**Background**

Contractors who inspect power lines and pipelines need longer flights than batteries give. We want a hydrogen fuel cell hexacopter that lifts a camera and can be kept running from a van, by people with hand tools. We plan 60 a year.

The maker has a small machine shop. It buys in castings, forgings, sheet metal, composites, mouldings, prints, tube work, wiring and circuit boards.

**Goals**

- Carry 2.5 kg and hover with it for 1.5 hours.
- Full thrust of at least 1.5 times the loaded weight.
- If the hydrogen supply fails, stay up for 90 seconds to land.
- Empty mass 13.5 kg.
- One person breaks it down without tools, to a body within 950 x 800 x 650 mm and other items no longer than 950 mm.
- Build cost up to 30,000 euro; all tooling together up to 25,000 euro.

**Constraints**

- Take-off mass under 25 kg, to stay in the small-drone class.
- Span over the turning rotors up to 2.5 m, for our landing pads.
- The camera has four M4 holes on a 75 mm square, takes 12 V at 2 A, and needs 250 mm between its flange and the ground.
- Level touchdown at 1 m/s, fully loaded, without damage.
- Work in light rain, from 5 to 35 °C, up to 1,000 m altitude.
- Refuel in place from the customer's 350 bar line, which ends in a 1/8 NPT coupling.
- Leaked hydrogen must not collect. A detected leak must shut the supply by itself.
- A hand switch must make the aircraft electrically dead without relying on software.

# The design

**What the flight asks for**

1. **Size for 18.4 kg, not 16 kg.** The brief implies 13.5 + 2.5 = 16 kg at take-off. My estimate with metal arms, harness and payload is 18.4 kg, or 180 N, so drives and supply are sized for that.

2. **Six 620 mm propellers on an 800 mm radius.** The rotors lean 8° inward, so their hubs stand about 790 mm from the centre and from each other. Tips clear by 170 mm, and the span is 2.19 m. Propellers of 762 mm would leave 28 mm; restoring the gap would take the span to about 2.6 m, over the limit. Neighbouring arms are rolled 1° opposite ways, so thrust helps drag torque to yaw the aircraft.

3. **Direct-drive outrunners.** Each rotor gives 53 N, and 6 x 53 x cos 8° / 180 = 1.7 times the weight. A loaded hover needs 0.97 N m against 1.0 rated; full thrust needs 1.68 against a 1.7 peak. At 130 rpm/V the motor gives 0.073 N m/A, so the peak is 23 A, within its 40 A controller. Two 6801 bearings carry the hollow shaft. A gearbox would add mass and wear for nothing.

**Energy for 1.5 hours**

4. **One 9 L, 350 bar cylinder.** A loaded hover takes 2.42 kW, or 59 A at 41 V through 58 cells, which burns 129 g of hydrogen an hour. The cylinder holds about 216 g: 1.68 hours before purging and residue. A 6.8 L cylinder holds 163 g and stops at 1.27 hours.

5. **Two stacks in series, with a floating battery.** The stacks are rated 69 A at 39 V, 2.7 kW. Full thrust takes 141 A at 38 V, 5.4 kW. Stacks for that peak would double their 2.6 kg, so a 720 g, ten-cell 3 Ah battery supplies 66 A of it. Alone it holds 111 Wh: 165 s of hover at full charge, and about two minutes in use. Its 33 to 41.2 V suits the stacks' voltage under load, so no main converter is needed. Each source has a switch and an ideal diode.

6. **Air from belly to flanks.** Cell heat is 59 x 58 x (1.25 − 0.71) ≈ 1.85 kW. Four fans move 240 m³/h through filters, stacks and louvred panels; the air leaves about 25 K warmer.

**Arms that come off by hand**

7. **Plug-in arms with a threaded collar.** Arms hinged at the hull and folded back would carry the side propellers' tips about 760 mm behind the centre. With the skids' front ends 402 mm ahead of it, that makes 1,160 mm, over the 950 allowed. Instead a spigot slides into a socket, a dowel in a flared slot sets the motor upright, and an M40 x 1.5 collar draws the flange home. The centre plug carries power and signal. The key is on top for anticlockwise rotors and below for clockwise ones, so a wrong arm won't sit upright.

8. **Aluminium tubes.** The 30 x 0.7 mm arm tube sees 53 N x 429 mm at its sleeve: 49 MPa. The 25 x 1 mm root tube sees 53 x 590 mm at its block: 72 MPa, against 276 MPa yield for 6061-T6. Carbon arm tubes would save about 32 g each, 0.2 kg in all, which doesn't repay their price. Seats are bonded; pins back up the adhesive at both ends of the root tube and at the motor.

9. **Metal from motor to frame.** A milled bracket on the tube's end carries the motor. Its bosses pass through the pod's skin, so the moulded pod carries no thrust, only the speed controller on its floor.

**Landing loads that bypass the shell**

10. **Two 1.5 mm plates, 32 mm apart.** Arm blocks and leg spars lie between them. A load-bearing shell would need a costly laminate.

11. **Bent 7075 legs.** The payload plate's underside stands 278 mm above ground. At 1 m/s I estimate 480 N a foot. At the socket's mouth, 204 mm inboard, the 16 x 1.5 mm leg sees 480 x 204 / 227 mm³ = 430 MPa, against about 500. The inner M4 bolt sees 480 x 201 / 25 = 3.9 kN, about 440 MPa, so the leg bolts are class 8.8, which yields at 640. Spars carry the moment across from one leg to the other, past the thin plates.

12. **Soft payload mounts.** Four 12 N/mm mounts under 2.5 kg resonate at 22 Hz, well below the 54 Hz of a hovering rotor.

**Hydrogen, fire and water**

13. **Leaks rise or are blown out.** Breathers behind the crown have a water-repellent membrane. One sensor sits at the crown and one in each shroud; any of them shuts the normally closed inlet valve.

14. **The battery has its own metal box**, lined with mica and open only to a slotted belly hatch.

15. **Two hand switches in series** feed both source switches. Either makes the bus dead without software, and the inlet valve then closes.

**Processes for 60 aircraft a year**

- Hull and pods: rotationally moulded PA6, 1.5 mm thick. Injection tools of this size would break the tooling budget. The shapes need draft and blended roots, and holes are cut afterwards.
- Canopy: 1 mm polycarbonate, drawn over a raised tool, so it has no undercuts.
- Frame plates, hatch, shrouds and battery box: laser-cut sheet, bent where needed, with no dedicated tools.
- Couplings, shafts and bells: turned; slots and windows milled.
- Blocks, brackets, leg sockets and spars: milled.
- Louvres, chocks, tees and feet: printed PA12, where shapes are awkward and loads modest.
- Bought: stacks, cylinder, regulator, valves, motor cores, controllers, propellers, fans, battery, autopilot, radios and latches.

**Cables and hoses**

- Each arm has a 16 AWG pair on a 30 A fuse, and a signal pair.
- Cables bend no tighter than three diameters. The regulator's two hoses loop back on 30 mm radii.
- Fans and valves use a different plug family from sensors, so 12 V can't reach a sensor.

**Assembly**

1. Fit gasket, hatch frame, inlet valve, vents and buttons to the hull.
2. Tilt in the keel plate with blocks and spars; fit the payload plate, then bond and pin roots and sockets.
3. Fit boards, autopilot and radios, then the deck.
4. Bolt the landing gear through the hull.
5. Add purge valves, chocks, battery box, stacks and filters.
6. Build and plug in the arms.
7. Key and strap in the cylinder; connect and leak-test.
8. Fit antennas, canopy, battery, hatch and propellers.

**Service**

- The canopy opens by four latches, and the fill port then stands clear.
- Filters and battery come out from below.
- Hand tools can't replace the bonded arm roots and sockets, so upkeep from a van is missed there; they need a joint that unscrews.

**Check against the brief**

- Payload 2.5 kg: met by estimate. Rated torque holds 180 / 0.97 = 186 N against an estimated 180 N, which leaves about 0.5 kg for the neck valve; if that weighs more, the motors need a higher rating or the aircraft less mass.
- Hover 1.5 hours: estimated at 1.5 after losses; to be tested. At 1,000 m, 63 A burns 137 g an hour, which leaves about 1.4: missed there without a larger cylinder or less mass.
- Thrust: met at sea level for up to 10 s, 1.7 estimated. At 1,000 m and 35 °C the same speed gives only 1.45. The lighter load lets 38 V turn the rotors at about 4,340 rpm instead of 4,250, for about 1.5; that leaves nothing for the neck valve, whose mass must be saved elsewhere.
- Reserve 90 s: about 120 s estimated; to be tested.
- Empty mass 13.5 kg: missed. The estimate is 15.9 kg, the price of metal and moulded plastic. Question to the buyer, to be answered before release: may it keep this mass, plus that of the neck valve below? Thrust and hover are already reckoned at 15.9 kg, and carbon arm tubes would win back only 0.2 kg.
- Under 25 kg: met, 18.4 kg estimated.
- Span: met, 2.19 m.
- Breakdown: met; body 825 x 698 x 571 mm, arm 810 mm with its propeller turned along it.
- Camera: met; 75 mm pattern, 12 V 2 A, 278 mm of room.
- Touchdown at 1 m/s: to be tested; the legs have little margin.
- 1,000 m: 63 A estimated of 69 A rated; to be tested.
- Rain and temperature: to be tested.
- Refuelling in place: met for access; the 1/8 NPT port ends 17 mm above the hull's lip. A fill rate that doesn't overheat the cylinder is still to be worked out.
- Leaked hydrogen: breathers and fans lead it out; to be tested.
- Leak shut-off: missed in part. The inlet valve stops gas to the stacks, but not a leak at the cylinder, the regulator or the hose between regulator and valve. Before release the cylinder needs a normally closed valve in its neck, shut by the same sensors, with the fill port, thermal relief and burst disc on its cylinder side, and the nose must make room for it; the model that follows still lacks it. It adds mass, so hover time and torque must be worked out again, and a leak from the cylinder itself, its neck thread or those fittings can still only be vented.
- Power cut without software: provided by two hand switches; to be tested.
- Build cost and tooling: not costed; both must be, against 30,000 and 25,000 euro, before release. Aluminium tube, rotational moulding, forming and printing serve them.

Weak spots: hover torque is within 3 % of the motor's rating. Full thrust draws 75 A from 69 A stacks, so it is cut back after 10 s. The legs have no dampers, and a drifting touchdown is unproven; its side load on them must be worked out.

design.py (build123d, millimetres) builds the pieces and their assembly, and ends with product, the parts list, where each made piece names the folder of its shop programs. Its other words: bodies: what moves as one, the first standing still; joins: how the copies of a body hold; joints: a tree, each at 0 in the pose drawn; cables: drawn only; order: each copy with the way it comes from, and how far; show: about six seconds of the product at work; carries: the load of its use; yearly: how many are made in a year; spec: the ratings, loads, sizes and flows of such a product; drives: what moves each axis; tools: tool points with their payload; balances: it walks, flies, swims or balances. Part 1 of 4:

FILE: design.py
"""Hydrogen fuel cell hexacopter. The nose points to -y, between the two red pods."""

import functools
import math

from build123d import *


UP = (Align.CENTER, Align.CENTER, Align.MIN)
DOWN = (Align.CENTER, Align.CENTER, Align.MAX)
SIDES = (1, -1)

# ---------------------------------------------------------------- arms and rotors
MOTOR_CIRCLE_R, MOTOR_Z, UPSWEEP = 800, 423, 8  # where each motor's axis crosses its arm's
BEARINGS = (240, 180, 120, 60, 0, 300)  # rotors 1 to 6; the odd ones turn anticlockwise
CANT = 1  # each arm is rolled about itself, neighbours opposite ways, so that thrust and drag torque yaw the same way
BLADE_ANGLES = (89, 83, 99, 90, 90, 101)

# ---------------------------------------------------------------- body
SEAM_Z, CREASE_Z, HULL_TOP = 460, 353, 458
HULL_WALL, CANOPY_WALL = 1.5, 1
# Lines of the right half, nose to tail. Chine x y z; crease x y; seam x y; eave x y z; foot of the hump x y z; flank x z; ridge y z.
BODY_LINES = [
    ((44, -368, 328), (57, -385), (28, -358), (24, -354, 467), (19, -352, 471), (14, 474), (-350, 477)),
    ((47, -361, 328), (62, -374), (33, -346), (29, -342, 471), (24, -340, 478), (17, 484), (-338, 488)),
    ((68, -318, 326), (84, -324), (55, -298), (50, -296, 479), (42, -295, 495), (30, 508), (-294, 517)),
    ((98, -258, 320), (114, -266), (84, -232), (77, -230, 486), (66, -230, 509), (46, 531), (-230, 544)),
    ((129, -204, 316), (146, -212), (106, -168), (98, -166, 490), (84, -166, 518), (57, 545), (-166, 559)),
    ((160, -152, 315), (177, -162), (120, -119), (112, -106, 496), (93, -108, 518), (62, 552), (-112, 566)),
    ((194, -100, 315), (211, -110), (178, -92), (168, -76, 508), (99, -60, 512), (65, 556), (-66, 570)),
    ((230, -50, 315), (249, -58), (242, -63), (228, -50, 505), (101, -28, 512), (67, 557), (-30, 571)),
    ((236, -32, 315), (256, -38), (249, -44), (241, -30, 507), (101, -2, 513), (67, 557), (-2, 571)),
    ((237, 25, 315), (256, 25), (249, 25), (241, 25, 508), (101, 35, 514), (67, 556), (35, 570)),
    ((236, 88, 315), (256, 98), (249, 92), (241, 80, 507), (101, 72, 514), (66, 554), (72, 568)),
    ((230, 110, 315), (251, 124), (242, 113), (228, 102, 505), (100, 104, 513), (64, 551), (108, 564)),
    ((192, 148, 315), (210, 162), (178, 152), (168, 140, 506), (97, 138, 512), (61, 544), (146, 557)),
    ((150, 192, 315), (168, 204), (114, 188), (106, 176, 494), (87, 178, 511), (55, 534), (182, 546)),
    ((108, 246, 318), (124, 254), (93, 236), (82, 229, 480), (67, 227, 499), (44, 515), (227, 526)),
    ((70, 296, 324), (84, 306), (62, 280), (54, 273, 473), (44, 270, 483), (29, 492), (268, 498)),
    ((48, 318, 327), (60, 334), (38, 303), (32, 297, 467), (26, 294, 472), (17, 477), (293, 480)),
]
NOSE_FACE = Plane((0, -373, 408), x_dir=(1, 0, 0), z_dir=(0, -1, 0.26))
TAIL_FACE = Plane((0, 322, 408), x_dir=(-1, 0, 0), z_dir=(0, 1, 0.29))
TRAY_W, TRAY_L, TRAY_Z = 196, 524, 295
TRAY_FLOOR = TRAY_Z + HULL_WALL
RIM = [(28, -358.5, 20), (75, -255.5, 600), (97, -198, 250), (123, -120.5, -75), (248.5, -56.5, 40), (248.5, 104.5, 46), (212, 131, 250), (117.5, 188.5, -120), (79.5, 255, 300), (36.5, 306, 70)]  # x, y, radius; hollow corners are negative
LIP = [*RIM[:-2], (*RIM[-2][:2], 250), (30, 299, 50)]  # drawn in at the tail, under the canopy's slope
LIP_INSET, LIP_TOP, GASKET_T = 5, 463, 3
BREATHER_D, BREATHERS = 4, [(6 * s, 32 + 14 * k) for s in SIDES for k in range(6)]  # let leaked gas out behind the crown
MEMBRANE, MEMBRANE_Y, CROWN_Z = (24, 86, 0.3), 67, 560  # keeps rain out of them
SENSOR_CASE, SENSOR_NOSE, SENSOR_Z, EXHAUST_Z = (20, 26, 12), (9, 5), 566, 373  # hydrogen sensors at the crown and on both shrouds
STUB_D = 38
STUB_BORE, STUB_SEAT, ROOT_BLEND = 35.5, 5, 1.5
STUB_FLARE, STUB_BLEND = [(-495, 19, 19, 19), (-520, 19.8, 19.2, 20), (-550, 22, 20, 23), (-590, 25, 20, 27)], 20  # along, above, below, aside
BAY_Y, VENT_PITCH, VENT_W, VENT_H, VENT_T, VENT_R = 25, 73, 66, 74, 2, 10
VENT_X, VENT_Z, VENT_LEAN, VENT_FRAME, VENT_BORE = 252.2, 420, 4.5, 3, 58
SLATS, SLAT_PITCH, SLAT_LEAN, SLAT_T, VENT_BACK, VENT_SPIGOT = 13, 5.6, 50, 0.8, 1, 6
# Latches: a point of the canopy between the catch's rivets, its normal there, the hull's tilt from it, and how far the bail rides up its hook.
FRONT_LATCH = (81.4, -230.4, 468.5), (0.891, -0.349, 0.29), 5, -0.4
REAR_LATCH = (73, 255, 467), (0.68, 0.5, 0.53), -13.3, 1.1
MAST_R, MAST_Z, MAST_D, MAST_L, MAST_SEAT, MAST_WALL = 250, 364, 14, 133, 12, 0.8
ANTENNA_W, ANTENNA_H, ANTENNA_SEAT = 53, 16, 6

# ---------------------------------------------------------------- arm coupling; along the arm from the socket's mouth
MOUTH = -458  # from the motor's axis
THREAD_D, THREAD_PITCH, THREAD_L = 40, 1.5, 11
SOCKET_D, SOCKET_BORE, SOCKET_DEPTH, SOCKET_TAIL_D, SOCKET_L = 32, 29, 50, 27.6, 86
ROOT_D, ROOT_WALL, ROOT_L, ROOT_CHAMFER = 25, 1, 121.5, 0.4
ROOT_PIN_Z, ROOT_PIN_HOLE, TAIL_PIN_Z = 6, 3.5, -68  # the root tube is pinned in its block, with room for the cant, and twice in the socket's tail
PILOT_D, PILOT_L, SPIGOT_BORE, FLANGE_D, FLANGE_T = 28.94, 34, 24, 37.5, 3.5
PLUG_SEAT, PLUG_L, PLUG_PIN_Z, RECEPTACLE_SEAT, FLOAT = 26.6, 14, -27, 27, 0.3  # a pin clocks the plug; the receptacle floats, and comes out by the mouth
RECEPTACLE_SCREWS, ACCESS_D = [(1, -44), (-1, -39)], 7  # side and place; the one that lies below takes the screw, through a hole in the stub
SLEEVE_D, SLEEVE_END, TUBE_SEAT = 34, 29, 4
GROOVE_D, GROOVE_W, GROOVE_Z, CORD = 26.5, 2.1, -13, 1.5
PIN_D, PIN_L = 3, 6  # spring pins
KEY_D, KEY_L, KEY_Z, KEY_PRESS, KEY_BORE = 3, 8, -8, 0.02, 21  # a solid dowel, pressed through a thick band of the spigot
KEY_SLOT, KEY_FLARE = 3.1, (4.7, 2)  # the key finds its slot before the contacts meet
COLLAR_D, COLLAR_FROM, COLLAR_TO, COLLAR_BORE, RELIEF_D, RELIEF_W = 45, -10.5, 7.5, 34.3, 40.7, 3
LOCK_CORD = 1.8  # a greased O-ring in the knurled collar's relief grips the flange, so that the collar can't shake loose
TUBE_D, TUBE_WALL = 30, 0.7
GLUE = 0.1  # play in a bonded seat

# ---------------------------------------------------------------- pod; from where the motor's axis crosses the arm's
POD_SIDE, POD_TOP = [(45.5, -62), (47.5, -28), (48.5, -4), (47.5, 18), (45.5, 33), (43.5, 42), (40, 52)], 42
POD_SHOULDER = [(58, 25), (47, 28), (44.2, 33), (43.2, 40), (42.8, 45)]  # the band under the motor is drawn in
POD_WALL, WEB_TOP, WELL_D = 1.5, 32, 50
# The pod is a fairing; its neck lies over the arm tube, which carries the motor
NECK, NECK_BLEND = [(-165, 15.9, 15.9, 15.9), (-145, 16.8, 16.8, 16.8), (-120, 17, 17.2, 17), (-90, 17.1, 18.2, 17.1), (-60, 17.6, 21, 17.6), (-30, 19.5, 26, 19.5)], 21
BRACKET_W, BRACKET_T, BRACKET_RING, BRACKET_WALL, BRACKET_BOSS_D = 35, 3.5, (-34, -18), 2.5, 8
BRACKET_BOSS_H = POD_WALL + 1  # the bosses stand higher than the pod's skin is thick, so the motor's screws never clamp it
TUBE_END, TUBE_PIN_X, CABLE_BORE = -19, -26, 27
POD_FLOOR = Pos(0, 0, -28) * Rot(0, -16, 0)
PLATE_D, PLATE_T, PLATE_PCD, POD_MOUTH_D = 88, 1, 80, 72
FLOOR_RING_D, FLOOR_RING_T, FLOOR_RING_ARC = 86, 5, 92
FINS, FIN_L, FIN_T, FIN_H, FIN_PITCH = 7, 52, 1.5, 3, 6
ESC = (56, 30, 11)
PHASE_R, PHASE_HOLE_R, PHASE_HOLE_D = 31, 35, 9

# ---------------------------------------------------------------- motor; from the underside of its base
BASE_D, BASE_T, BASE_PCD, TOWER_D, TOWER_H, LIP_D = 46, 6, 38, 27.5, 25, 18.5
BASE_PILOT_D, BASE_PILOT_L, BASE_EYE_D, BASE_EYE_PCD = 25, BRACKET_BOSS_H + 1.3, 7, 37
BEARING_BORE, BEARING_D, BEARING_W, UPPER_BEARING_Z = 12, 21, 5, 19  # 6801
SEAT_FIT, SEAT_PLAY, WAVE_H = 0.01, 0.04, 1  # the upper bearing is tight; the lower one slides, and is bonded where a wave washer sets it
STATOR_D, STATOR_BORE, STATOR_Z, STATOR_H, SLOTS, POLES = 81, 26, 14, 10, 36, 42
YOKE_D, YOKE_BORE, YOKE_Z, YOKE_TOP = 87, 85, 11.5, 30
NOSE_D, HUB_D, HUB_Z, SPIGOT_Z, RIM_TOP, HUB_TOP = 14.6, 28, 26, 28.5, 31, 35
SKIRT_BORE, YOKE_PRESS = 82, 0.06  # the yoke is pressed over the bell's skirt
SPOKES, SPOKE_W, WINDOW_R = 6, 6, (18, 38)
SHAFT_END, SHAFT_PRESS, PILOT_HEAD_D, PILOT_HEAD_H, SHAFT_TAP, SHAFT_HOLLOW = 0.4, 0.03, 14, 6, 10, (9.5, 23)
CAP_D, CAP_Z = 94, 24
VANE_W, VANE_H = 3, 1.3
PROP_D, PROP_HUB_D, PROP_HUB_H, PROP_PCD, CLAMP_D, CLAMP_T = 620, 34, 9, 20, 29, 2
# Radius, chord, leading edge ahead of the axis, pitch angle, thickness, height.
BLADE = [(11, 24, 12, 0, 7, 2.6), (28, 27, 13, 8, 6.5, 4), (48, 39, 18, 17, 6, 5), (70, 54, 24, 21, 5.5, 5.5), (95, 59, 24, 20, 5, 6), (130, 56, 22, 16, 4.5, 7),
         (170, 49, 19, 12, 4, 7.5), (210, 42, 16, 10, 3.2, 8), (250, 34, 13, 8, 2.6, 8), (282, 27, 10, 7, 2.1, 8), (301, 22, 7, 6, 1.7, 8), (PROP_D / 2, 14, 1, 6, 1.2, 8)]

TRACK, GEAR_Y, SKID_Z, SKID_L, SKID_D, SKID_WALL = 676, 11, 7.5, 820, 12, 0.8
FERRULE_Y, FERRULE_D, FERRULE_L, FERRULE_PIN, FERRULE_BORE, FERRULE_SEAM = -152, 13.5, 16, 18, 8, (1.5, 0.6)
LEG_SPAN, LEG_LEAN, LEG_D, LEG_WALL = 266, 7, 16, 1.5
LEG_START, LEG_FOOT, LEG_R, LEG_SWEEP, LEG_HEAD = 9, 18.5, 260, 72, 50
TEE_L, TEE_D, TEE_H = 36, 20, 27
FRAME_Z = 319  # the keel plate's underside
LEG_PAD_W, LEG_BOSS_D, LEG_BOSS_H, LEG_EYE_D = 14, 10, HULL_WALL + 1, 11  # the bosses reach through the hull and bear the keel plate clear of it
PAD_Z, LEG_SOCKET_W, LEG_BLOCK_H, LEG_MOUTH, LEG_HEEL, LEG_BOLTS, LEG_TAP = FRAME_Z - LEG_BOSS_H, 20, 32, 24, 11, (1, 26), 8.5
LEG_SEAT, LEG_PIN_Z = 32, 8  # two diameters deep, bonded, and pinned where it isn't bent
LEG_SUNK = LEG_SEAT - LEG_MOUTH

# ---------------------------------------------------------------- inside the body
FRAME_T, FRAME_GAP = 1.5, 32  # keel plate and deck, with the arm blocks and leg spars between them
FRAME_TOP = FRAME_Z + FRAME_T
DECK_Z = FRAME_TOP + FRAME_GAP
DECK_TOP = DECK_Z + FRAME_T
BLOCK_R, BLOCK, BLOCK_CORNER, BLOCK_SCREWS, BLOCK_TAP, BLOCK_WAY = 186, (24, 31), 2, (16, 25), 5.5, 22
BLOCK_SEAT, BLOCK_SHOULDER, BLOCK_NOSE_D = 40, 23, 27.6  # along the root tube; the round nose carries the seat on past the plates
FRAME_REACH = BLOCK_R + BLOCK[0] // 2
# Right halves: corners from nose to tail, and windows as x, y, wide, long.
KEEL_OUTLINE = [(58, -152), (84, -183), (116, -165), (108, -120), (146, -97), (180, -26), (FRAME_REACH, -19), (FRAME_REACH, 19), (180, 26), (146, 119), (110, 128), (116, 165), (84, 183), (56, 142)]
KEEL_WINDOWS = [(0, -119, 174, 30), (0, -8, 112, 120), (0, 78, 48, 38), (0, 123, 140, 12), (92, -8, 40, 132), (110, 18, 76, 72), (101, 72, 58, 52), (148, 2, 34, 40)]
DECK_OUTLINE = [(81, -182), (115, -163), (108, -120), (143, -97), (FRAME_REACH, -68), (FRAME_REACH, 118), (152, 155), (115, 163), (83, 181), (58, 161)]
DECK_WINDOWS = [(0, 7, 162, 172), (85, -112, 20, 32), (88, 130, 22, 18), (0, -111, 124, 34), (0, -124, 92, 24), (0, -134, 60, 30), (0, 128, 60, 22), (132, -46, 54, 40), (132, 57, 56, 68), (132, -1, 54, 30)]
SPAR_L, SPAR_T, SPAR_CHORD, SPAR_SCREW_X, SPAR_EYE_D = 284, 8, 3.5, 66, 15
SPAR_WINDOWS, SPAR_CORNER = [(0, 44), (44.5, 35), (87.5, 35)], 4.5  # x, long
TANK_D, TANK_L, TANK_DOME, TANK_NECK, TANK_Y, TANK_Z = 173, 528, 80, 18, -262, 442  # 9 L, 350 bar; the neck is M18 x 1.5
CHOCK_YS, CHOCK_L, CHOCK_PEGS, PEG_D, VEE_ANGLE = (-150, 130), 26, [(47, -7), (47, 7)], 4, 34  # each chock lies in the line of its strap's pull
PAD_W, PAD_T, PAD_SQUEEZE, STRAP_W, STRAP_T, STRAP_X, STRAP_LIP = 22, 2, 0.3, 25, 1.2, 62, 3.5
SHOE, SHOE_Y, SHOE_KEY, SHOE_KEY_X, SHOE_PLAY = (56, 34), 150, (14, 8, 5), 18, 0.3
STACK, STACK_X, CELLS, CHANNEL, END_PLATE, TIE_BAR_X = (88, 148, 140), 135, 29, (1.2, 126), 12, 33
STACK_Z = DECK_TOP + STACK[2] / 2
CELL_BLOCK = (STACK[0] - 4, STACK[1] - 2 * END_PLATE + 3, STACK[2] - 4)  # seated in both end plates
STACK_SCREWS, STACK_PORT_Z, STACK_TERMINALS = [(35, z) for z in (-36, 36)], 20, [(-6, -24), (6, -24)]
FAN_S, FAN_T, FAN_P, FAN_BORE, FAN_HUB, FAN_FLANGE, FAN_X = 60, 38, 50, 57, 30, 4, 199
FAN_SEAL_D, FAN_SEAL_BORE, FAN_SEAL_T, DUCT_GAP = 63, 53, 6, 4.5
SHROUD_T, SHROUD_R, SHROUD_PLAY, SHROUD_BACK, SHROUD_FOOT = 1, 1, 0.1, 28, 87
SHROUD_FEET, SHROUD_FOOT_HOLE = [(x, s * 82) for x in (34, 54) for s in SIDES], 3.8
BATTERY, BATTERY_X, BATTERY_Y, BATTERY_PAD, BATTERY_PAD_PITCH = (135, 60, 43), 13, -215, (20, 50, 5), 90
BOX, BOX_T, BOX_R, MICA_T = (164, 63, 47.5), 0.5, 0.5, 0.4  # the battery's own compartment, open only to the hatch in the belly
PACK_PLAY, PARTITION_H = 0.5, 14
HATCH, HATCH_T, HATCH_SCREWS, HATCH_RIM, HATCH_LUG_D = (170, 82), 0.8, (100, 73), (3, 6), 9
HATCH_SLOT, HATCH_SLOTS, HATCH_PITCH = (4, 46), 13, 12
PACK_SOCKET, PACK_SOCKET_X, PACK_FLANGE, PACK_SCREWS, PACK_POLES = (10, 21, 12), -61, (14, 40, 5), 32, 10.9  # XT90
STANDOFF_H, BOARD_T = 8, 1.6
BOARD_Z = FRAME_Z + STANDOFF_H
POWER_BOARD, POWER_Y, POWER_HOLES = (140, 106), -5, [(64 * s, 47 * e) for s in SIDES for e in SIDES]
ARM_PLUG_X, ARM_PLUG_YS, BATTERY_PLUG_Y, STACK_LUG, AUX_PLUG_Y = 56, (-7, 9, 25), -29, (58, -33), 47  # on the power board
AUX_PLUGS = {"control": -42, "power switch 1": -24, "power switch 2": -14, "pilot 1": 2, "pilot 2": 16, "stop 1": 26, "stop 2": 35, "payload": 48}
CONTROL_BOARD, CONTROL_Y, CONTROL_HOLES = (120, 56), -120, [(x * s, y) for x, y in ((55, 23), (22, -23)) for s in SIDES]
CONTROL_PLUGS = {"serial": (-14, 21), "battery": (17.6, 21), "purge": (26, 21), "stack": (38, 21), "fan 1": (52, 12), "fan 2": (52, -1.5),
                 "supply": (-37, -11), "inlet": (-21, -11), "pressure": (24, -11), "leak": (37, -11)}
AUTOPILOT, AUTOPILOT_Y, DAMPER_D, DAMPER_H = (82, 44, 16), 75, 12, 5
AUTOPILOT_SOCKETS = {"front arm": (33, -12), "side arm": (33, 0), "rear arm": (33, 12), "antenna": (14, 12), "radio": (20, -12), "supply": (6, -12), "serial": (14, 0)}  # each on both sides
SOCKET_WELL = (8, 4, 3)
BOARD_TOP, AUTOPILOT_TOP = BOARD_Z + BOARD_T, FRAME_TOP + DAMPER_H + AUTOPILOT[2]
LOOM_Z, DECK_LOOM_Z = DECK_Z - 6.5, DECK_TOP + 3.5  # cables under the deck, and over it
RADIO, RADIO_AT, RADIO_PITCH = (36, 50, 14), (132, -52), 13
VALVE_SCREWS, VALVE_FOOT, VALVE_PORT, INLET_Z, LINE_SENSOR = 26, 2, (20, 10), 28, (13, 22)
INLET_VALVE_AT, VALVE_PLINTH, NOSE_SLOPE, PURGE_VALVE_AT, DRAIN_X = (0, -305, 334), 9.8, 4.9, (140, 134, DECK_TOP), 188
FILTER, FILTER_YS, INTAKE_D, INTAKES = (140, 80, 5), (-130, 128, 212), 32, [(x, y) for x in (-44, 0, 44) for y in (-19, 19)]
PAYLOAD_PLATE, PAYLOAD_T, PAYLOAD_HOLES, MOUNT_PITCH, MOUNT_D, MOUNT_H, MOUNT_TAP = (90, 166), 2, 75, (76, 152), 10, 15, 5  # the mounts lie outside the payload's flange
POST_D, POST_L = 7.1, 25
PAYLOAD_Z = FRAME_TOP - POST_L - MOUNT_H - PAYLOAD_T
TAIL_PANEL, BUTTON_D = [(0, -30), (0, -8)], 12  # safety button and power switch
PAYLOAD_SOCKET_AT = (125, 30, 313.3), (0.005, 0, -1)  # in the floor beside the belly tray, with its normal
RELIEF_AT = (-45, -292, 321.7), (-0.016, -0.096, -1)  # under the nose
STRIP, STRIP_AT = (14, 90, 1), (80, 20)  # radio antennas, under the frame
PILOT_29, PILOT_22, CLINCH_3, CLINCH_4 = 2.3, 1.75, 4.2, 5.4  # holes for tapping screws and clinch nuts
CLEAR_3, CLEAR_4 = 3.4, 4.5

# ---------------------------------------------------------------- toggle latch 50 x 18 and its catch plate
LATCH_L, LATCH_W, LATCH_T, LATCH_WIRE, LATCH_REACH = 50, 18, 1, 2, 19
LATCH_PIVOT_Z, BAIL_Z, LEVER_R, BAIL_BACK, LATCH_HOLES = 6.2, 4.6, 4.8, 5, (-9, -18)
CATCH_HOLE_X, CATCH_PITCH, RIVET_HOLE = 7, 10, 3.2

# ---------------------------------------------------------------- places
STUBS = [Rot(0, 0, a) * Pos(MOTOR_CIRCLE_R, 0, MOTOR_Z) * Rot(0, -UPSWEEP, 0) for a in BEARINGS]
ARMS = [stub * Rot(CANT * (-1) ** (n + 1), 0, 0) for n, stub in enumerate(STUBS, 1)]
ALONG = Rot(0, 90, 0)  # a piece's z along its arm; its -x is then up
COUPLINGS = [arm * Pos(MOUTH, 0, 0) * ALONG * Rot(0, 0, 180 * (n % 2)) for n, arm in enumerate(ARMS)]  # the key is on top for an anticlockwise rotor, and below for a clockwise one
MOTORS = [arm * Pos(0, 0, WEB_TOP) for arm in ARMS]
ROTORS = [motor * Rot(0, 0, a) for motor, a in zip(MOTORS, BLADE_ANGLES)]
FLOORS = [arm * POD_FLOOR * Pos(0, 0, -PLATE_T) for arm in ARMS]
FLOOR_RINGS = [floor * Pos(0, 0, PLATE_T + POD_WALL + GLUE) * Rot(0, 0, 90 * s) for floor in FLOORS for s in SIDES]
ROOT = Pos(MOUTH - SOCKET_DEPTH - ROOT_L, 0, 0) * ALONG
ROOTS = [stub * ROOT for stub in STUBS]
BLOCKS = [Rot(0, 0, a) * Pos(BLOCK_R, 0, FRAME_TOP) for a in BEARINGS]
FEET = [Pos(s * TRACK / 2, GEAR_Y + e * LEG_SPAN / 2, SKID_Z) * Rot(0, 0, 90 - 90 * s) * Rot(s * e * LEG_LEAN, 0, 0) for s in SIDES for e in SIDES]
SWEEP = math.radians(LEG_SWEEP)
LEG_BEND_END = Vector(-LEG_R * (1 - math.cos(SWEEP)), 0, LEG_START + LEG_FOOT + LEG_R * math.sin(SWEEP))
LEG_HEADING = Vector(-math.sin(SWEEP), 0, math.cos(SWEEP))
LEG_END = LEG_BEND_END + LEG_HEADING * LEG_HEAD  # the origin of its socket's bore
BAYS = [Pos(s * STACK_X, BAY_Y, STACK_Z) * Rot(0, 0, 90 - 90 * s) for s in SIDES]
FAN_YS = (-VENT_PITCH / 2, VENT_PITCH / 2)
FANS = [bay * Pos(FAN_X - STACK_X, y, VENT_Z - STACK_Z) * ALONG for bay in BAYS for y in FAN_YS]
VENTS = [Pos(s * VENT_X, BAY_Y + y, VENT_Z) * Rot(0, 0, 90 - 90 * s) * Rot(0, 90 - VENT_LEAN, 0) for s in SIDES for y in FAN_YS]
MASTS = [Rot(0, 0, a) * Pos(MAST_R, 0, MAST_Z) * Rot(0, UPSWEEP, 0) for a in (60, 120)]
TANK = Pos(0, TANK_Y, TANK_Z) * Rot(-90, 0, 0)
STRAPS = [Pos(0, y, DECK_TOP) for y in CHOCK_YS]
CHOCKS = [strap * Rot(0, 0, a) for strap in STRAPS for a in (0, 180)]
VEE = Pos(0, 0, TANK_Z - DECK_TOP) * Rot(0, -VEE_ANGLE, 0) * Pos(0, 0, PAD_SQUEEZE - TANK_D / 2 - PAD_T)
VALVES = [Pos(INLET_VALVE_AT), *[Pos(s * PURGE_VALVE_AT[0], *PURGE_VALVE_AT[1:]) for s in SIDES]]
SAFETY_BUTTON, POWER_SWITCH = (Location(TAIL_FACE) * Pos(place) for place in TAIL_PANEL)
PAYLOAD_SOCKET, RELIEF_OUTLET = (Location(Plane(place, z_dir=normal)) for place, normal in (PAYLOAD_SOCKET_AT, RELIEF_AT))
PANEL_PARTS = [SAFETY_BUTTON, POWER_SWITCH, PAYLOAD_SOCKET, RELIEF_OUTLET]
SENSORS = [Pos(0, 0, SENSOR_Z) * Rot(180, 0, 0), *[bay * Pos(FAN_X - STACK_X + SENSOR_CASE[2], 0, EXHAUST_Z - STACK_Z) * Rot(0, -90, 0) for bay in BAYS]]
GAUGE_PORT = Pos(-VALVE_PORT[0], 0, INLET_Z) * Rot(0, -90, 0)  # on the inlet valve
BATTERY_BAY = Pos(0, BATTERY_Y, TRAY_Z)
BOX_CEILING, BATTERY_END = BOX[2] - BOX_T - MICA_T, BATTERY_X - BATTERY[0] / 2


def at(place, *point):
    """A point of a placed frame."""
    return (place * Pos(*point)).position


def way(place, *direction):
    """A direction of a placed frame."""
    return at(place, *direction) - place.position


def corners(wide, long):
    return [(x * wide / 2, y * long / 2) for x in SIDES for y in SIDES]


def ring(diameter, count=4, start=45):
    return [(diameter / 2 * math.cos(a), diameter / 2 * math.sin(a)) for a in (math.radians(start + 360 * k / count) for k in range(count))]


def radial(side, r, z):
    """On the +x or -x flank of a round piece, with z outward."""
    return Pos(side * r, 0, z) * Rot(0, 90 * side, 0)


def catch_place(side, point, normal):
    """On the canopy's flank, x up the slope, with its origin where the bail bears."""
    normal = Vector(side * normal[0], *normal[1:]).normalized()
    return Location(Plane((side * point[0], *point[1:]), Vector(0, 0, 1) - normal * normal.Z, normal)) * Pos(-CATCH_HOLE_X, 0, 0)


CATCHES = [catch_place(s, point, normal) for point, normal, _, _ in (FRONT_LATCH, REAR_LATCH) for s in SIDES]
LATCHES = [catch_place(s, point, normal) * Pos(LATCH_WIRE / 2, 0, BAIL_Z + ride) * Rot(0, tilt, 0) * Pos(LATCH_WIRE / 2 - LATCH_REACH, 0, -BAIL_Z)
           for point, normal, tilt, ride in (FRONT_LATCH, REAR_LATCH) for s in SIDES]
RECEPTACLE_POSTS = [coupling * radial(side, SOCKET_D / 2, z) for coupling, (side, z) in zip(COUPLINGS, RECEPTACLE_SCREWS * 3)]
TAIL_PINS = [Rot(0, 0, 90) * radial(s, SOCKET_TAIL_D / 2 + 1.2 - PIN_L, TAIL_PIN_Z) for s in SIDES]  # on a socket
ROOT_PIN = radial(-1, ROOT_D / 2 + 3.5 - PIN_L, ROOT_PIN_Z)  # on a root
HATCH_POSTS = [BATTERY_BAY * Pos(x, y, 0) for x, y in corners(*HATCH_SCREWS)]
LATCH_RIVETS = [latch * Pos(x, 0, 0) for latch in LATCHES for x in LATCH_HOLES]
CATCH_RIVETS = [catch * Pos(CATCH_HOLE_X, s * CATCH_PITCH / 2, 0) for catch in CATCHES for s in SIDES]
LEG_SOCKETS = [Location(Plane((at(foot, LEG_END).X, at(foot, LEG_END).Y, PAD_Z), (way(foot, LEG_BEND_END - LEG_END).X, way(foot, LEG_BEND_END - LEG_END).Y, 0), (0, 0, 1))) for foot in FEET]
LEG_SLOPE = math.degrees(math.asin(math.cos(SWEEP) * math.cos(math.radians(LEG_LEAN))))
LEG_BORE = Pos(0, 0, at(FEET[0], LEG_END).Z - PAD_Z) * Rot(0, 90 + LEG_SLOPE, 0)  # in its socket, z toward the mouth
LEG_ROLL = math.degrees(math.asin(math.sin(math.radians(LEG_LEAN)) / math.cos(math.radians(LEG_SLOPE))))  # of a leg in its socket, one way or the other
LEG_PIN_HOLES = [Rot(0, 0, s * (90 + LEG_ROLL)) * radial(1, 0, LEG_PIN_Z) for s in SIDES]
LEG_PIN_AT = LEG_END - LEG_HEADING * LEG_PIN_Z
LEG_PINS = [foot * Pos(LEG_PIN_AT) * Rot(-90 * s * e, 0, 0) * Pos(0, 0, LEG_SOCKET_W / 2 + 0.5 - PIN_L) for foot, (s, e) in zip(FEET, corners(2, 2))]
LEG_POSTS = [tuple(at(socket, x, 0, 0))[:2] for socket in LEG_SOCKETS for x in LEG_BOLTS]
SPARS = [Pos(0, at(socket, sum(LEG_BOLTS) / 2, 0, 0).Y, FRAME_TOP) * Rot(0, 0, a) for socket, a in zip(LEG_SOCKETS, (0, 180))]
SPAR_BOLTS = [(s * x, y - SPARS[0].position.Y) for x, y in LEG_POSTS[:2] for s in SIDES]
BLOCK_POSTS = [tuple(at(block, x, y, 0))[:2] for block in BLOCKS for x, y in corners(*BLOCK_SCREWS)]
BLOCK_PINS = [tuple(at(block, 0, s * BLOCK_SCREWS[1] / 2, 0))[:2] for block in BLOCKS for s in SIDES]
KEEL_POSTS = BLOCK_POSTS + [(s * SPAR_SCREW_X, spar.position.Y) for spar in SPARS for s in SIDES]
DECK_POSTS = [(x, y) for x, y in KEEL_POSTS if abs(x) < BLOCK_R / 2 + 10 or y > CHOCK_YS[0]]  # none under the hull's rim, where no driver reaches
BOARD_POSTS = [(x, row + y) for row, holes in ((POWER_Y, POWER_HOLES), (CONTROL_Y, CONTROL_HOLES)) for x, y in holes]
VALVE_POSTS = [valve * Pos(0, s * VALVE_SCREWS / 2, 0) for valve in VALVES for s in SIDES]
DECK_NUTS = [tuple(at(bay, x, y, 0))[:2] for bay in BAYS for x, y in SHROUD_FEET] + [tuple(post.position)[:2] for post in VALVE_POSTS[2:]]
FAN_POSTS = [(s * FAN_P / 2, s * FAN_P / 2) for s in SIDES]


# ================================================================ body
def half_section(chine, crease, seam, eave, foot, flank, ridge):
    """Control points of one station, from the floor to the ridge."""
    x, y, z = chine
    chine, crease, seam, eave, foot = Vector(chine), Vector(*crease, CREASE_Z), Vector(*seam, SEAM_Z), Vector(eave), Vector(foot)
    return [Vector(0.5 * x, y, z - 2), Vector(0.88 * x, y, z - 1), chine, crease + (chine - crease) * 0.3, crease, crease + (seam - crease) * 0.15, crease + (seam - crease) * 0.8,
            seam, eave, eave + (foot - eave) * 0.3, foot, Vector(flank[0], ridge[0], flank[1]), Vector(0.4 * flank[0], *ridge)]


def on_face(points, face, wide, high):
    """A station laid into a flat end face, and drawn in toward its middle."""
    flat = [face.to_local_coords(p) for p in points]
    return [face.from_local_coords((p.X * wide, p.Y * high, 0)) for p in flat]


def refined(points, closed, times=2):
    """The same cubic spline, with its control points doubled so many times."""
    out, last = [], len(points) - 1
    for k, p in enumerate(points):
        after = points[(k + 1) % len(points)]
        out.append(p if not closed and k in (0, last) else (points[k - 1] + p * 6 + after) / 8)
        if closed or k < last:
            out.append((p + after) / 2)
    return refined(out, closed, times - 1) if times > 1 else out


def spline_run(poles):
    """The cubic spline of these control points, from the second to the last but one."""
    start, end = ([(a + b * 4 + c) / 6, (b * 2 + c) / 3] for a, b, c in (poles[:3], poles[:-4:-1]))
    spans = len(poles) - 3
    return Edge.make_bspline([*start, *poles[2:-2], *end[::-1]], [0, 0, 0, *range(spans + 1), spans, spans, spans], 3)


@functools.cache
def body(wall=0.0, from_ridge=False):
    """Hull and canopy as one smooth solid; with a wall, the room inside it. Each section runs all round, from the keel or from the ridge."""
    rows = [half_section(*station) for station in BODY_LINES]
    rows = [on_face(rows[0], NOSE_FACE, 0.6, 0.6), on_face(rows[0], NOSE_FACE, 0.8, 0.73), *rows, on_face(rows[-1], TAIL_FACE, 0.7, 0.7), on_face(rows[-1], TAIL_FACE, 0.55, 0.6)]
    rows = [refined(row + [Vector(-p.X, p.Y, p.Z) for p in row[::-1]], True) for row in rows]
    rows = list(zip(*[refined(line, False) for line in zip(*rows)]))
    sections = []
    for i, row in enumerate(rows):
        before, after = rows[max(i - 1, 0)], rows[min(i + 1, len(rows) - 1)]
        poles = [p + (row[(j + 1) % len(row)] - row[j - 1]).cross(after[j] - before[j]).normalized() * wall for j, p in enumerate(row)]
        start = len(poles) // (2 if from_ridge else 1) - 2
        sections.append(Wire([spline_run((poles * 3)[start:start + len(poles) + 3])]))
    return Solid.make_loft(sections)


def rim_face(half, inset, z):
    """The outline of the hull's top, drawn inward."""
    both = half + [(-x, y, r) for x, y, r in half[::-1]]
    with BuildSketch(Plane.XY.offset(z)) as rim:
        Polygon(*[(x, y) for x, y, _ in both], align=None)
        offset(amount=-inset, kind=Kind.INTERSECTION)
        for x, y, r in both:
            fillet(rim.vertices().sort_by_distance((x, y, 0))[0], abs(r - inset))
    return rim.sketch


def flared(rows, wall=0.0):
    """A round section along x that swells: rows of place, and its reach above, below and aside."""
    return Solid.make_loft([Wire([Edge.make_ellipse((above + below) / 2 - wall, aside - wall, Plane((x, 0, (above - below) / 2), (0, 0, 1), (1, 0, 0)))]) for x, above, below, aside in rows])


def blended(solid, radius, *limbs):
    joined = solid + limbs
    return joined.fillet(radius, new_edges(solid, *limbs, combined=joined)) if radius else joined


def tray(wall):
    with BuildPart() as pan:
        with BuildSketch(Plane.XY.offset(TRAY_Z + wall)):
            RectangleRounded(TRAY_W - 2 * wall, TRAY_L - 2 * wall, 14 - wall)
        extrude(amount=34, taper=-3)
        fillet(pan.faces().sort_by(Axis.Z)[0].edges(), 6 - wall)
    return pan.part


def leg_recess(wall):
    with BuildPart() as recess:
        with BuildSketch(Plane.XY.offset(wall)):
            with Locations((sum(LEG_BOLTS) / 2, 0)):
                RectangleRounded(41 + 1.5 * wall, LEG_SOCKET_W + 4 + 1.5 * wall, 3 + 0.75 * wall)
        extrude(amount=-4.5 - wall, taper=-15)
        if wall:
            fillet(recess.faces().sort_by(Axis.Z)[-1].edges(), wall)
    return recess.part


@functools.cache
def hull_form(wall=0.0, top=LIP_TOP):
    """The hull as a solid, with its stubs, its belly tray and the lip that locates the canopy; with a wall, the room inside it."""
    form = body(wall, True).split(Plane.XY.offset(HULL_TOP - wall), Keep.BOTTOM)
    stub = flared([(MOUTH - THREAD_L - wall, *[STUB_D / 2] * 3), *STUB_FLARE], wall)
    form = blended(form, STUB_BLEND + wall, *[arm * stub for arm in STUBS])
    form = blended(form, ROOT_BLEND + 1.4 * wall, tray(wall), extrude(rim_face(LIP, LIP_INSET + wall, top), 20, dir=(0, 0, -1)))  # the melt lies thinner over their roots
    return form - [socket * leg_recess(wall) for socket in LEG_SOCKETS]


def hull_holes():
    """Each as its place in the wall, with z outward, its diameter, and how far it is cut to either side."""
    below = [*[(x, y, PAD_Z, LEG_BOSS_D + 2) for x, y in LEG_POSTS], *[(x, y, TRAY_Z, MOUNT_D + 3) for x, y in corners(*MOUNT_PITCH)],
             *[(x, row + y, TRAY_Z, INTAKE_D) for row in FILTER_YS for x, y in INTAKES], *[(s * DRAIN_X, PURGE_VALVE_AT[1], PAD_Z - 2, CLEAR_4) for s in SIDES],
             *[(*post.position, CLEAR_3) for post in HATCH_POSTS]]
    return [*[(stub * Pos(MOUTH - THREAD_L, 0, 0) * ALONG, STUB_BORE, STUB_SEAT + 1) for stub in STUBS], *[(vent, VENT_BORE, 6) for vent in VENTS],
            *[(mast * Pos(0, 0, 35), MAST_D + 2 * GLUE, 20) for mast in MASTS], *[(rivet, RIVET_HOLE, 4) for rivet in LATCH_RIVETS],
            *[(post * Pos(0, 0, (STUB_D - SOCKET_D) / 2), ACCESS_D, 3) for post in RECEPTACLE_POSTS],
            *[(part, BUTTON_D + 2 * GLUE, 4) for part in PANEL_PARTS], *[(Pos(x, y, z) * Rot(180, 0, 0), d, 4) for x, y, z, d in below]]


def drilled(outside, inside, holes, *openings):
    """The skin between two solids, with its holes."""
    drills = [place * turned((0, -reach - 0.3 * d), (d, -reach), (d, reach), (0, reach)) for place, d, reach in holes]
    with BuildPart() as skin:
        add(outside)
        add(inside, mode=Mode.SUBTRACT)
        add([*drills, *openings], mode=Mode.SUBTRACT)
    return skin.part


def hatch_opening():
    with BuildSketch() as opening:
        RectangleRounded(BOX[0] + 1, BOX[1] + 1, 2)
    return opening.sketch


def make_hull():
    return drilled(hull_form(), hull_form(HULL_WALL, LIP_TOP + 1), hull_holes(), extrude(BATTERY_BAY * hatch_opening(), 2 * HULL_WALL, both=True))


def make_canopy():
    with BuildPart() as canopy:
        add(body())
        split(bisect_by=Plane.XY.offset(SEAM_Z))
        add(body(CANOPY_WALL), mode=Mode.SUBTRACT)
        with Locations(*CATCH_RIVETS):
            Cylinder(RIVET_HOLE / 2, 8, mode=Mode.SUBTRACT)
        with Locations(*[(x, y, CROWN_Z) for x, y in BREATHERS]):
            Cylinder(BREATHER_D / 2, 12, align=UP, mode=Mode.SUBTRACT)
    return canopy.part


def make_gasket():
    with BuildPart() as gasket:
        extrude(rim_face(RIM, -0.2, 0), GASKET_T, dir=(0, 0, 1))
        extrude(rim_face(RIM, LIP_INSET - 0.2, 0), GASKET_T, dir=(0, 0, 1), mode=Mode.SUBTRACT)
    return gasket.part


def make_membrane():
    """Stuck under the breathers: gas passes, and water doesn't."""
    wide, long, thick = MEMBRANE
    with BuildPart() as membrane:
        with Locations((0, MEMBRANE_Y, CROWN_Z - 5)):
            Box(wide, long, 20, align=UP)
        add(body(CANOPY_WALL + GLUE), mode=Mode.INTERSECT)
        add(Pos(0, 0, -thick) * body(CANOPY_WALL + GLUE), mode=Mode.SUBTRACT)
    return membrane.part


def make_sensor_pad():  # a flat seat under the crown
    with BuildPart() as pad:
        with BuildSketch(Plane.XY.offset(SENSOR_Z)):
            RectangleRounded(*SENSOR_CASE[:2], 3)
        extrude(amount=10)
        add(body(CANOPY_WALL + GLUE), mode=Mode.INTERSECT)
    return pad.part


def make_hydrogen_sensor():
    with BuildPart() as sensor:
        add(cased(*SENSOR_CASE))
        with Locations((0, 0, SENSOR_CASE[2])):
            Cylinder(SENSOR_NOSE[0] / 2, SENSOR_NOSE[1], align=UP)
    return sensor.part


def make_vent():
    """A louvre panel; its -x is up, and its slats overlap and shed rain outward."""
    with BuildPart() as field:
        with BuildSketch(Plane.XY.offset(VENT_BACK)):
            RectangleRounded(VENT_H - 2 * VENT_FRAME, VENT_W - 2 * VENT_FRAME, VENT_R - VENT_FRAME)
        extrude(amount=VENT_T)
        Cylinder(VENT_BORE / 2 - 1.5, 2 * VENT_SPIGOT)
    with BuildPart() as vent:
        with BuildSketch():
            RectangleRounded(VENT_H, VENT_W, VENT_R)
        extrude(amount=VENT_T)
        chamfer(vent.faces().sort_by(Axis.Z)[-1].edges(), 1)
        Cylinder(VENT_BORE / 2 - GLUE, VENT_SPIGOT, align=DOWN)
        with BuildSketch(Plane.XY.offset(-VENT_SPIGOT)):  # the duct that presses into its fan's seal
            Circle(VENT_BORE / 2 - GLUE)
            Circle(VENT_BORE / 2 - 1.5, mode=Mode.SUBTRACT)
        extrude(amount=-20)
        split(bisect_by=Plane(VENTS[0].inverse() * FANS[0]).offset(FAN_T + DUCT_GAP))
        with BuildPart(mode=Mode.SUBTRACT):
            with Locations((0, 0, (VENT_T + VENT_BACK) / 2)), GridLocations(SLAT_PITCH, 0, SLATS, 1):
                Box(SLAT_PITCH * math.sin(math.radians(SLAT_LEAN)) - SLAT_T, VENT_W, 26, rotation=(0, 90 - SLAT_LEAN, 0))
            add(field.part, mode=Mode.INTERSECT)
    return vent.part


def make_latch_base():
    wide, ear = LATCH_W - 2 * LATCH_WIRE - 2 * LATCH_T - 2.3, LEVER_R - LATCH_T - 0.3
    with BuildPart() as base:
        with BuildSketch(Plane.XZ):
            with Locations((0, LATCH_PIVOT_Z)):
                Circle(ear)
            Rectangle(2 * ear, LATCH_PIVOT_Z, align=UP[1:])
        extrude(amount=wide / 2, both=True)
        Box(3 * ear, wide - 2 * LATCH_T, 30, mode=Mode.SUBTRACT)
        with Locations((ear, 0, 0)):
            Box(27 + ear, wide, LATCH_T, align=(Align.MAX, Align.CENTER, Align.MIN))
        with Locations(*[(x, 0, LATCH_T) for x in LATCH_HOLES]):
            Hole(RIVET_HOLE / 2)
        with Locations((0, 0, LATCH_PIVOT_Z)):
            Cylinder(1.25, LATCH_W - 2 * LATCH_WIRE - 0.6, rotation=(90, 0, 0))
    return base.part


def make_latch_lever():
    wide, top, tail = LATCH_W - 2 * LATCH_WIRE - 2, LATCH_PIVOT_Z + LEVER_R, LATCH_REACH - LATCH_L
    with BuildPart() as lever:
        with BuildSketch(Plane.XZ):
            Polygon((0.72 * tail, top), (0.72 * tail, top - 2 * LATCH_T), (-BAIL_BACK - 1, BAIL_Z - 2.2), (0, LATCH_PIVOT_Z - LEVER_R), (0, top), align=None)
            with Locations((0, LATCH_PIVOT_Z)):
                Circle(LEVER_R - 0.1)
        extrude(amount=wide / 2, both=True)
        with Locations((0, 0, top - LATCH_T)):
            Box(2 * LATCH_L, wide - 2 * LATCH_T, 20, align=DOWN, mode=Mode.SUBTRACT)
        with BuildSketch(Plane.XZ):  # the finger tab
            Polygon((0.7 * tail, top - LATCH_T), (0.7 * tail, top), (0.85 * tail, top), (tail, top + 2 * LATCH_T), (tail, top + LATCH_T), (0.85 * tail, top - LATCH_T), align=None)
        extrude(amount=wide / 2, both=True)
        with BuildSketch(Plane.XZ):
            with Locations((0, LATCH_PIVOT_Z)):
                Circle(1.3)
            with Locations((-BAIL_BACK, BAIL_Z)):
                Circle(LATCH_WIRE / 2 + 0.05)
        extrude(amount=wide, both=True, mode=Mode.SUBTRACT)
        with BuildSketch(Plane.XY.offset(top - LATCH_T - 0.1)):
            with Locations((sum(LATCH_HOLES) / 2, 0)):
                SlotCenterToCenter(LATCH_HOLES[0] - LATCH_HOLES[1], 6.6)
        extrude(amount=2 * LATCH_T, mode=Mode.SUBTRACT)
    return lever.part


def make_latch_bail():
    y, back, front = (LATCH_W - LATCH_WIRE) / 2, -BAIL_BACK, LATCH_REACH - LATCH_WIRE / 2
    inner = LATCH_W / 2 - LATCH_WIRE - 1 - LATCH_T
    with BuildPart() as bail:
        with BuildLine(Plane.XY.offset(BAIL_Z)) as path:
            FilletPolyline((back, -inner), (back, -y), (front, -y), (front, y), (back, y), (back, inner), radius=1.2)
        with BuildSketch(Plane((back, -inner, BAIL_Z), z_dir=(0, 1, 0))):
            Circle(LATCH_WIRE / 2)
        sweep(path=path.line)
    return bail.part


def make_catch():
    top = BAIL_Z + 0.75 * LATCH_WIRE
    with BuildPart() as catch:
        with BuildSketch():
            with Locations((5.7, 0)):
                RectangleRounded(11, LATCH_W, 1.5)
            with Locations(*[(CATCH_HOLE_X, s * CATCH_PITCH / 2) for s in SIDES]):
                Circle(RIVET_HOLE / 2, mode=Mode.SUBTRACT)
        extrude(amount=LATCH_T)
        with BuildSketch(Plane.XZ):
            Polygon((-LATCH_T, 0), (1, 0), (1, LATCH_T), (0, LATCH_T), (0, top), (1, top + 1.2), (2.4, top + 1.6), (2.4, top + 2.6), (0.4, top + 2), (-LATCH_T, top + 0.4), align=None)
        extrude(amount=4.75, both=True)
    return catch.part


def tube(diameter, wall, length):
    with BuildPart() as piece:
        with BuildSketch():
            Circle(diameter / 2)
            Circle(diameter / 2 - wall, mode=Mode.SUBTRACT)
        extrude(amount=length)
    return piece.part


def make_mast():
    return tube(MAST_D, MAST_WALL, MAST_L)


def make_mast_foot():  # a saddle on the root tube
    root = MASTS[0].inverse() * ROOTS[BEARINGS.index(60)]
    with BuildPart() as foot:
        with Locations((0, 0, MAST_SEAT)):
            Cylinder(MAST_D / 2 + 2.5, MAST_SEAT + 14, align=DOWN)
        with Locations(root):
            Cylinder(ROOT_D / 2 + GLUE, ROOT_L, align=UP, mode=Mode.SUBTRACT)
        Cylinder(MAST_D / 2 + GLUE, MAST_SEAT, align=UP, mode=Mode.SUBTRACT)
        with BuildSketch():  # the cable's way out
            with Locations((-6, 0)):
                SlotCenterToCenter(12, 6)
        extrude(amount=-3.2, mode=Mode.SUBTRACT)
    return foot.part


def make_antenna():
    with BuildPart() as antenna:
        with BuildSketch(Plane.XY.offset(-2)):
            RectangleRounded(ANTENNA_W, ANTENNA_W, 14)
        extrude(amount=ANTENNA_H - 2)
        fillet(antenna.faces().sort_by(Axis.Z)[-1].edges(), 7)
        fillet(antenna.faces().sort_by(Axis.Z)[0].edges(), 5)
        Cone(MAST_D / 2 + 1.5, MAST_D / 2 + 3.5, ANTENNA_SEAT + 2, align=DOWN)
        Cylinder(MAST_D / 2 + GLUE / 2, ANTENNA_SEAT + 2, align=DOWN, mode=Mode.SUBTRACT)
    return antenna.part


# ================================================================ arm
def turned(*profile):
    """A piece about z, from its half section as diameter and height."""
    with BuildPart() as piece:
        with BuildSketch(Plane.XZ):
            Polygon(*[(d / 2, z) for d, z in profile], align=None)
        revolve(axis=Axis.Z)
    return piece.part


SOCKET_HEAD = [(THREAD_D - 2, 0), (THREAD_D, -1), (THREAD_D, -THREAD_L)]
SOCKET_BODY = [(SOCKET_TAIL_D - 0.6, -SOCKET_L), (SOCKET_TAIL_D, 0.3 - SOCKET_L), (SOCKET_TAIL_D, -SOCKET_DEPTH - 4), (SOCKET_D, -SOCKET_DEPTH - 1), (SOCKET_D, -THREAD_L)]
SOCKET_INSIDE = [(SOCKET_BORE + 1.2, 0), (SOCKET_BORE, -1.5), (SOCKET_BORE, -PILOT_L - 0.5), (RECEPTACLE_SEAT, -PILOT_L - 2), (RECEPTACLE_SEAT, -SOCKET_DEPTH)]

SOCKET_SEAT = [(ROOT_D + GLUE + 0.8, -SOCKET_L), (ROOT_D + GLUE, 0.4 - SOCKET_L), (ROOT_D + GLUE, -SOCKET_DEPTH)]


def make_arm_socket():
    with BuildPart() as socket:
        add(turned(*SOCKET_HEAD, *SOCKET_BODY[::-1], *SOCKET_SEAT, *SOCKET_INSIDE[::-1]))
        with BuildSketch(Plane.YZ):  # the slot that sets the motor upright
            SlotCenterToCenter(2 * (0.5 - KEY_Z), KEY_SLOT, rotation=90)
            wide, deep = KEY_FLARE
            Polygon((-wide / 2, 0), (-KEY_SLOT / 2, -deep), (KEY_SLOT / 2, -deep), (wide / 2, 0), align=None)
        extrude(amount=-THREAD_D, mode=Mode.SUBTRACT)
        with Locations(*TAIL_PINS, *[radial(side, 0, z) for side, z in RECEPTACLE_SCREWS]):
            Cylinder(PIN_D / 2, SOCKET_D, align=UP, mode=Mode.SUBTRACT)
    return socket.part


SPIGOT_PILOT = [(PILOT_D - 0.9, -PILOT_L), (PILOT_D, 1.5 - PILOT_L), (PILOT_D, 0), (FLANGE_D, 0)]
SPIGOT_SLEEVE = [(SLEEVE_D - 1, SLEEVE_END), (SLEEVE_D, SLEEVE_END - 0.5), (SLEEVE_D, FLANGE_T), (FLANGE_D - 0.8, FLANGE_T), (FLANGE_D, FLANGE_T - 0.4)]
SPIGOT_INSIDE = [(TUBE_D + GLUE + 0.8, SLEEVE_END), (TUBE_D + GLUE, SLEEVE_END - 0.4), (TUBE_D + GLUE, TUBE_SEAT), (CABLE_BORE + 1, TUBE_SEAT), (CABLE_BORE + 1, 1), (KEY_BORE, KEY_Z + 2.5), (KEY_BORE, KEY_Z - 2.5)]
SPIGOT_SEAT = [(PLUG_SEAT + 0.6, -PILOT_L), (PLUG_SEAT, 0.3 - PILOT_L), (PLUG_SEAT, PLUG_L - PILOT_L), (SPIGOT_BORE, PLUG_L - PILOT_L), (SPIGOT_BORE, KEY_Z - 4)]


def make_arm_spigot():
    with BuildPart() as spigot:
        add(turned(*SPIGOT_PILOT, *SPIGOT_SLEEVE[::-1], *SPIGOT_INSIDE, *SPIGOT_SEAT[::-1]))
        with BuildSketch(Plane.XZ):
            with Locations((GROOVE_D / 2, GROOVE_Z)):
                Rectangle(3, GROOVE_W, align=(Align.MIN, Align.CENTER))
        revolve(axis=Axis.Z, mode=Mode.SUBTRACT)
        with BuildSketch(Plane.YZ):
            with Locations((0, KEY_Z)):
                Circle((KEY_D - KEY_PRESS) / 2)
        extrude(amount=-PILOT_D, mode=Mode.SUBTRACT)
        with Locations(Pos(0, 0, PLUG_PIN_Z) * ALONG):
            Cylinder(PIN_D / 2, PILOT_D, align=UP, mode=Mode.SUBTRACT)
    return spigot.part


COLLAR_OUTSIDE = [(COLLAR_D - 2, COLLAR_FROM), (COLLAR_D, COLLAR_FROM + 1), (COLLAR_D, COLLAR_TO - 2), (COLLAR_D - 4, COLLAR_TO)]


def make_collar():
    relief = FLANGE_T - RELIEF_W
    return turned(*COLLAR_OUTSIDE, (COLLAR_BORE, COLLAR_TO), (COLLAR_BORE, FLANGE_T), (RELIEF_D, FLANGE_T), (RELIEF_D, relief), (THREAD_D, relief), (THREAD_D, COLLAR_FROM))


ARM_TUBE_L, TUBE_PIN_Z = TUBE_END - MOUTH - TUBE_SEAT, TUBE_PIN_X - MOUTH - TUBE_SEAT


def make_arm_tube():
    with BuildPart() as arm:
        add(tube(TUBE_D, TUBE_WALL, ARM_TUBE_L))
        with Locations(Pos(0, 0, TUBE_PIN_Z) * ALONG):
            Cylinder(PIN_D / 2, TUBE_D, align=UP, mode=Mode.SUBTRACT)
    return arm.part


CONTACTS = [((0, -5), 3.5), ((0, 5), 3.5), ((-6, -1.5), 1.2), ((-6, 1.5), 1.2)]  # power and signal


def make_arm_plug():
    with BuildPart() as plug:
        Cylinder((PLUG_SEAT - GLUE) / 2, PLUG_L, align=UP)
        for place, d in CONTACTS:
            with Locations(place):
                add(turned((0, 0), (d, 0), (d, -7.2), (d - 0.8, -8), (0, -8)))
        with Locations(Pos(PILOT_D / 2 - PIN_L - 1, 0, PILOT_L + PLUG_PIN_Z) * ALONG):
            Cylinder(PIN_D / 2, PILOT_D, align=UP, mode=Mode.SUBTRACT)
    return plug.part


def make_arm_receptacle():
    """Each contact has a funnel."""
    with BuildPart() as receptacle:
        with Locations((0, 0, -FLOAT)):
            Cylinder(RECEPTACLE_SEAT / 2 - FLOAT, SOCKET_DEPTH - PILOT_L - FLOAT, align=DOWN)
        for place, d in CONTACTS:
            with Locations(place):
                add(turned((0, 0), (d + 1.6, 0), (d + 0.04, -1.2), (d + 0.04, -9), (0, -9)), mode=Mode.SUBTRACT)
        with Locations(*[radial(side, SOCKET_D / 2 - PIN_L - 1, PILOT_L + z) for side, z in RECEPTACLE_SCREWS]):
            Cylinder(PIN_D / 2 + FLOAT, SOCKET_D, align=UP, mode=Mode.SUBTRACT)
    return receptacle.part


def pod_barrel(wall):
    with BuildPart() as barrel:
        with BuildSketch(Plane.XZ):
            with BuildLine():
                side = Spline(*[(r - wall, z) for r, z in POD_SIDE])
                Polyline(side @ 1, (0, POD_SIDE[-1][1]), (0, POD_SIDE[0][1]), side @ 0)
            make_face()
        revolve(axis=Axis.Z)
    return barrel.part.rotate(Axis.Z, 10)


@functools.cache
def pod_form(wall=0.0):
    """The pod as a solid, with the well for its motor; with a wall, the room inside it."""
    skin = blended(pod_barrel(wall), NECK_BLEND + wall, flared(NECK, wall))
    with BuildPart() as pod:
        add(skin)
        split(bisect_by=Plane(POD_FLOOR).offset(wall))
        split(bisect_by=Plane.XY.offset(POD_TOP - wall), keep=Keep.BOTTOM)
        split(bisect_by=Plane.YZ.offset(NECK[0][0] + wall))
        with BuildSketch(Plane.XZ.rotated((0, 0, 10))):
            with BuildLine():
                shoulder = FilletPolyline(*[(r - wall, z - wall / 2) for r, z in POD_SHOULDER], radius=4)
                Polyline(shoulder @ 0, (POD_SHOULDER[0][0], 2 * POD_TOP), shoulder @ 1)
            make_face()
        revolve(axis=Axis.Z, mode=Mode.SUBTRACT)
        with Locations((0, 0, WEB_TOP - wall)):
            Cone(WELL_D / 2 + wall / 2, WELL_D / 2 + wall + 4, 12, align=UP, mode=Mode.SUBTRACT)
    return pod.part


def pod_holes():
    """As for the hull"""
    under = POD_FLOOR * Rot(180, 0, 0)
    holes = [(Pos(0, 0, WEB_TOP), BASE_PILOT_D + 1), *[(Pos(x, y, WEB_TOP), BRACKET_BOSS_D + 1) for x, y in ring(BASE_PCD)],
             *[(Pos(x, y, POD_TOP), PHASE_HOLE_D) for x, y in ring(2 * PHASE_HOLE_R, 4, 0)], (under, POD_MOUTH_D), *[(under * Pos(x, y, 0), PILOT_22) for x, y in ring(PLATE_PCD)]]
    return [(Pos(NECK[0][0] + 9, 0, 0) * Rot(0, -90, 0), TUBE_D + 2 * GLUE, 11), *[(place, d, 1.5 * POD_WALL) for place, d in holes]]


def make_pod():
    return drilled(pod_form(), pod_form(POD_WALL), pod_holes())


BRACKET_TOP = WEB_TOP - BRACKET_BOSS_H


def bracket_outline():
    """Seen along the arm, with y up."""
    with BuildSketch() as outline:
        Circle(BRACKET_W / 2)
        Rectangle(BRACKET_W, BRACKET_TOP, align=UP[1:])
    return outline.sketch


def bracket_window():
    with BuildSketch() as window:
        Rectangle(BRACKET_W - 2 * BRACKET_WALL, BRACKET_TOP - BRACKET_T, align=UP[1:])
        Circle(BRACKET_W / 2, mode=Mode.SUBTRACT)
        fillet(window.vertices(), 3.5)
    return window.sketch


def make_motor_bracket():
    """Bonded and pinned on the arm tube's end. Its four bosses reach through the pod's skin, so the motor is screwed down metal to metal."""
    (back, front), across = BRACKET_RING, Plane.YZ.offset(BRACKET_RING[0])
    with BuildPart() as bracket:
        extrude(across * bracket_outline(), front - back, dir=(1, 0, 0))
        extrude(across * bracket_window(), front - back, dir=(1, 0, 0), mode=Mode.SUBTRACT)
        with Locations((front, 0, BRACKET_TOP)):
            Box(BRACKET_W / 2 - front, BRACKET_W, BRACKET_T, align=(Align.MIN, Align.CENTER, Align.MAX))
        with Locations(ALONG):
            add(turned((0, back), (TUBE_D + GLUE + 1, back), (TUBE_D + GLUE, back + 0.5), (TUBE_D + GLUE, TUBE_END), (CABLE_BORE, TUBE_END), (CABLE_BORE, front), (0, front)), mode=Mode.SUBTRACT)
        with Locations(*[(x, y, WEB_TOP) for x, y in ring(BASE_PCD)]):
            Cylinder(BRACKET_BOSS_D / 2, BRACKET_BOSS_H, align=DOWN)
            Cylinder(CLEAR_4 / 2, BRACKET_BOSS_H + BRACKET_T, align=DOWN, mode=Mode.SUBTRACT)
        with Locations((0, 0, BRACKET_TOP)):
            Cylinder(BASE_PILOT_D / 2, BRACKET_T, align=DOWN, mode=Mode.SUBTRACT)
        with Locations((TUBE_PIN_X, 0, 0)):
            Cylinder(PIN_D / 2, BRACKET_W, align=DOWN, mode=Mode.SUBTRACT)
    return bracket.part


def make_floor_ring():  # bonded behind the pod's rim, and takes two floor screws
    with BuildPart() as segment:
        with BuildSketch():
            with BuildLine():
                arc = CenterArc((0, 0), PLATE_PCD / 2, -FLOOR_RING_ARC / 2, FLOOR_RING_ARC)
            SlotArc(arc, FLOOR_RING_D - PLATE_PCD)
            with Locations(*ring(PLATE_PCD)):
                Circle(PILOT_22 / 2, mode=Mode.SUBTRACT)
        extrude(amount=FLOOR_RING_T)
    return segment.part


PLATE_HOLE, PLATE_DRAIN = 2.5, (-33, 0)


def make_pod_floor():
    """The speed controller's heat sink."""
    with BuildPart() as floor:
        Cylinder(PLATE_D / 2, PLATE_T, align=UP)
        with GridLocations(0, FIN_PITCH, 1, FINS):
            Box(FIN_L, FIN_T, FIN_H, align=DOWN)
        with Locations(*ring(PLATE_PCD), PLATE_DRAIN):
            Cylinder(PLATE_HOLE / 2, 2 * PLATE_T, mode=Mode.SUBTRACT)
    return floor.part


def cased(wide, long, high, radius=3):
    """A bought module in a plain case, standing on z = 0."""
    with BuildPart() as case:
        with BuildSketch():
            RectangleRounded(wide, long, radius)
        extrude(amount=high)
        chamfer(case.faces().sort_by(Axis.Z)[-1].edges(), 1)
    return case.part
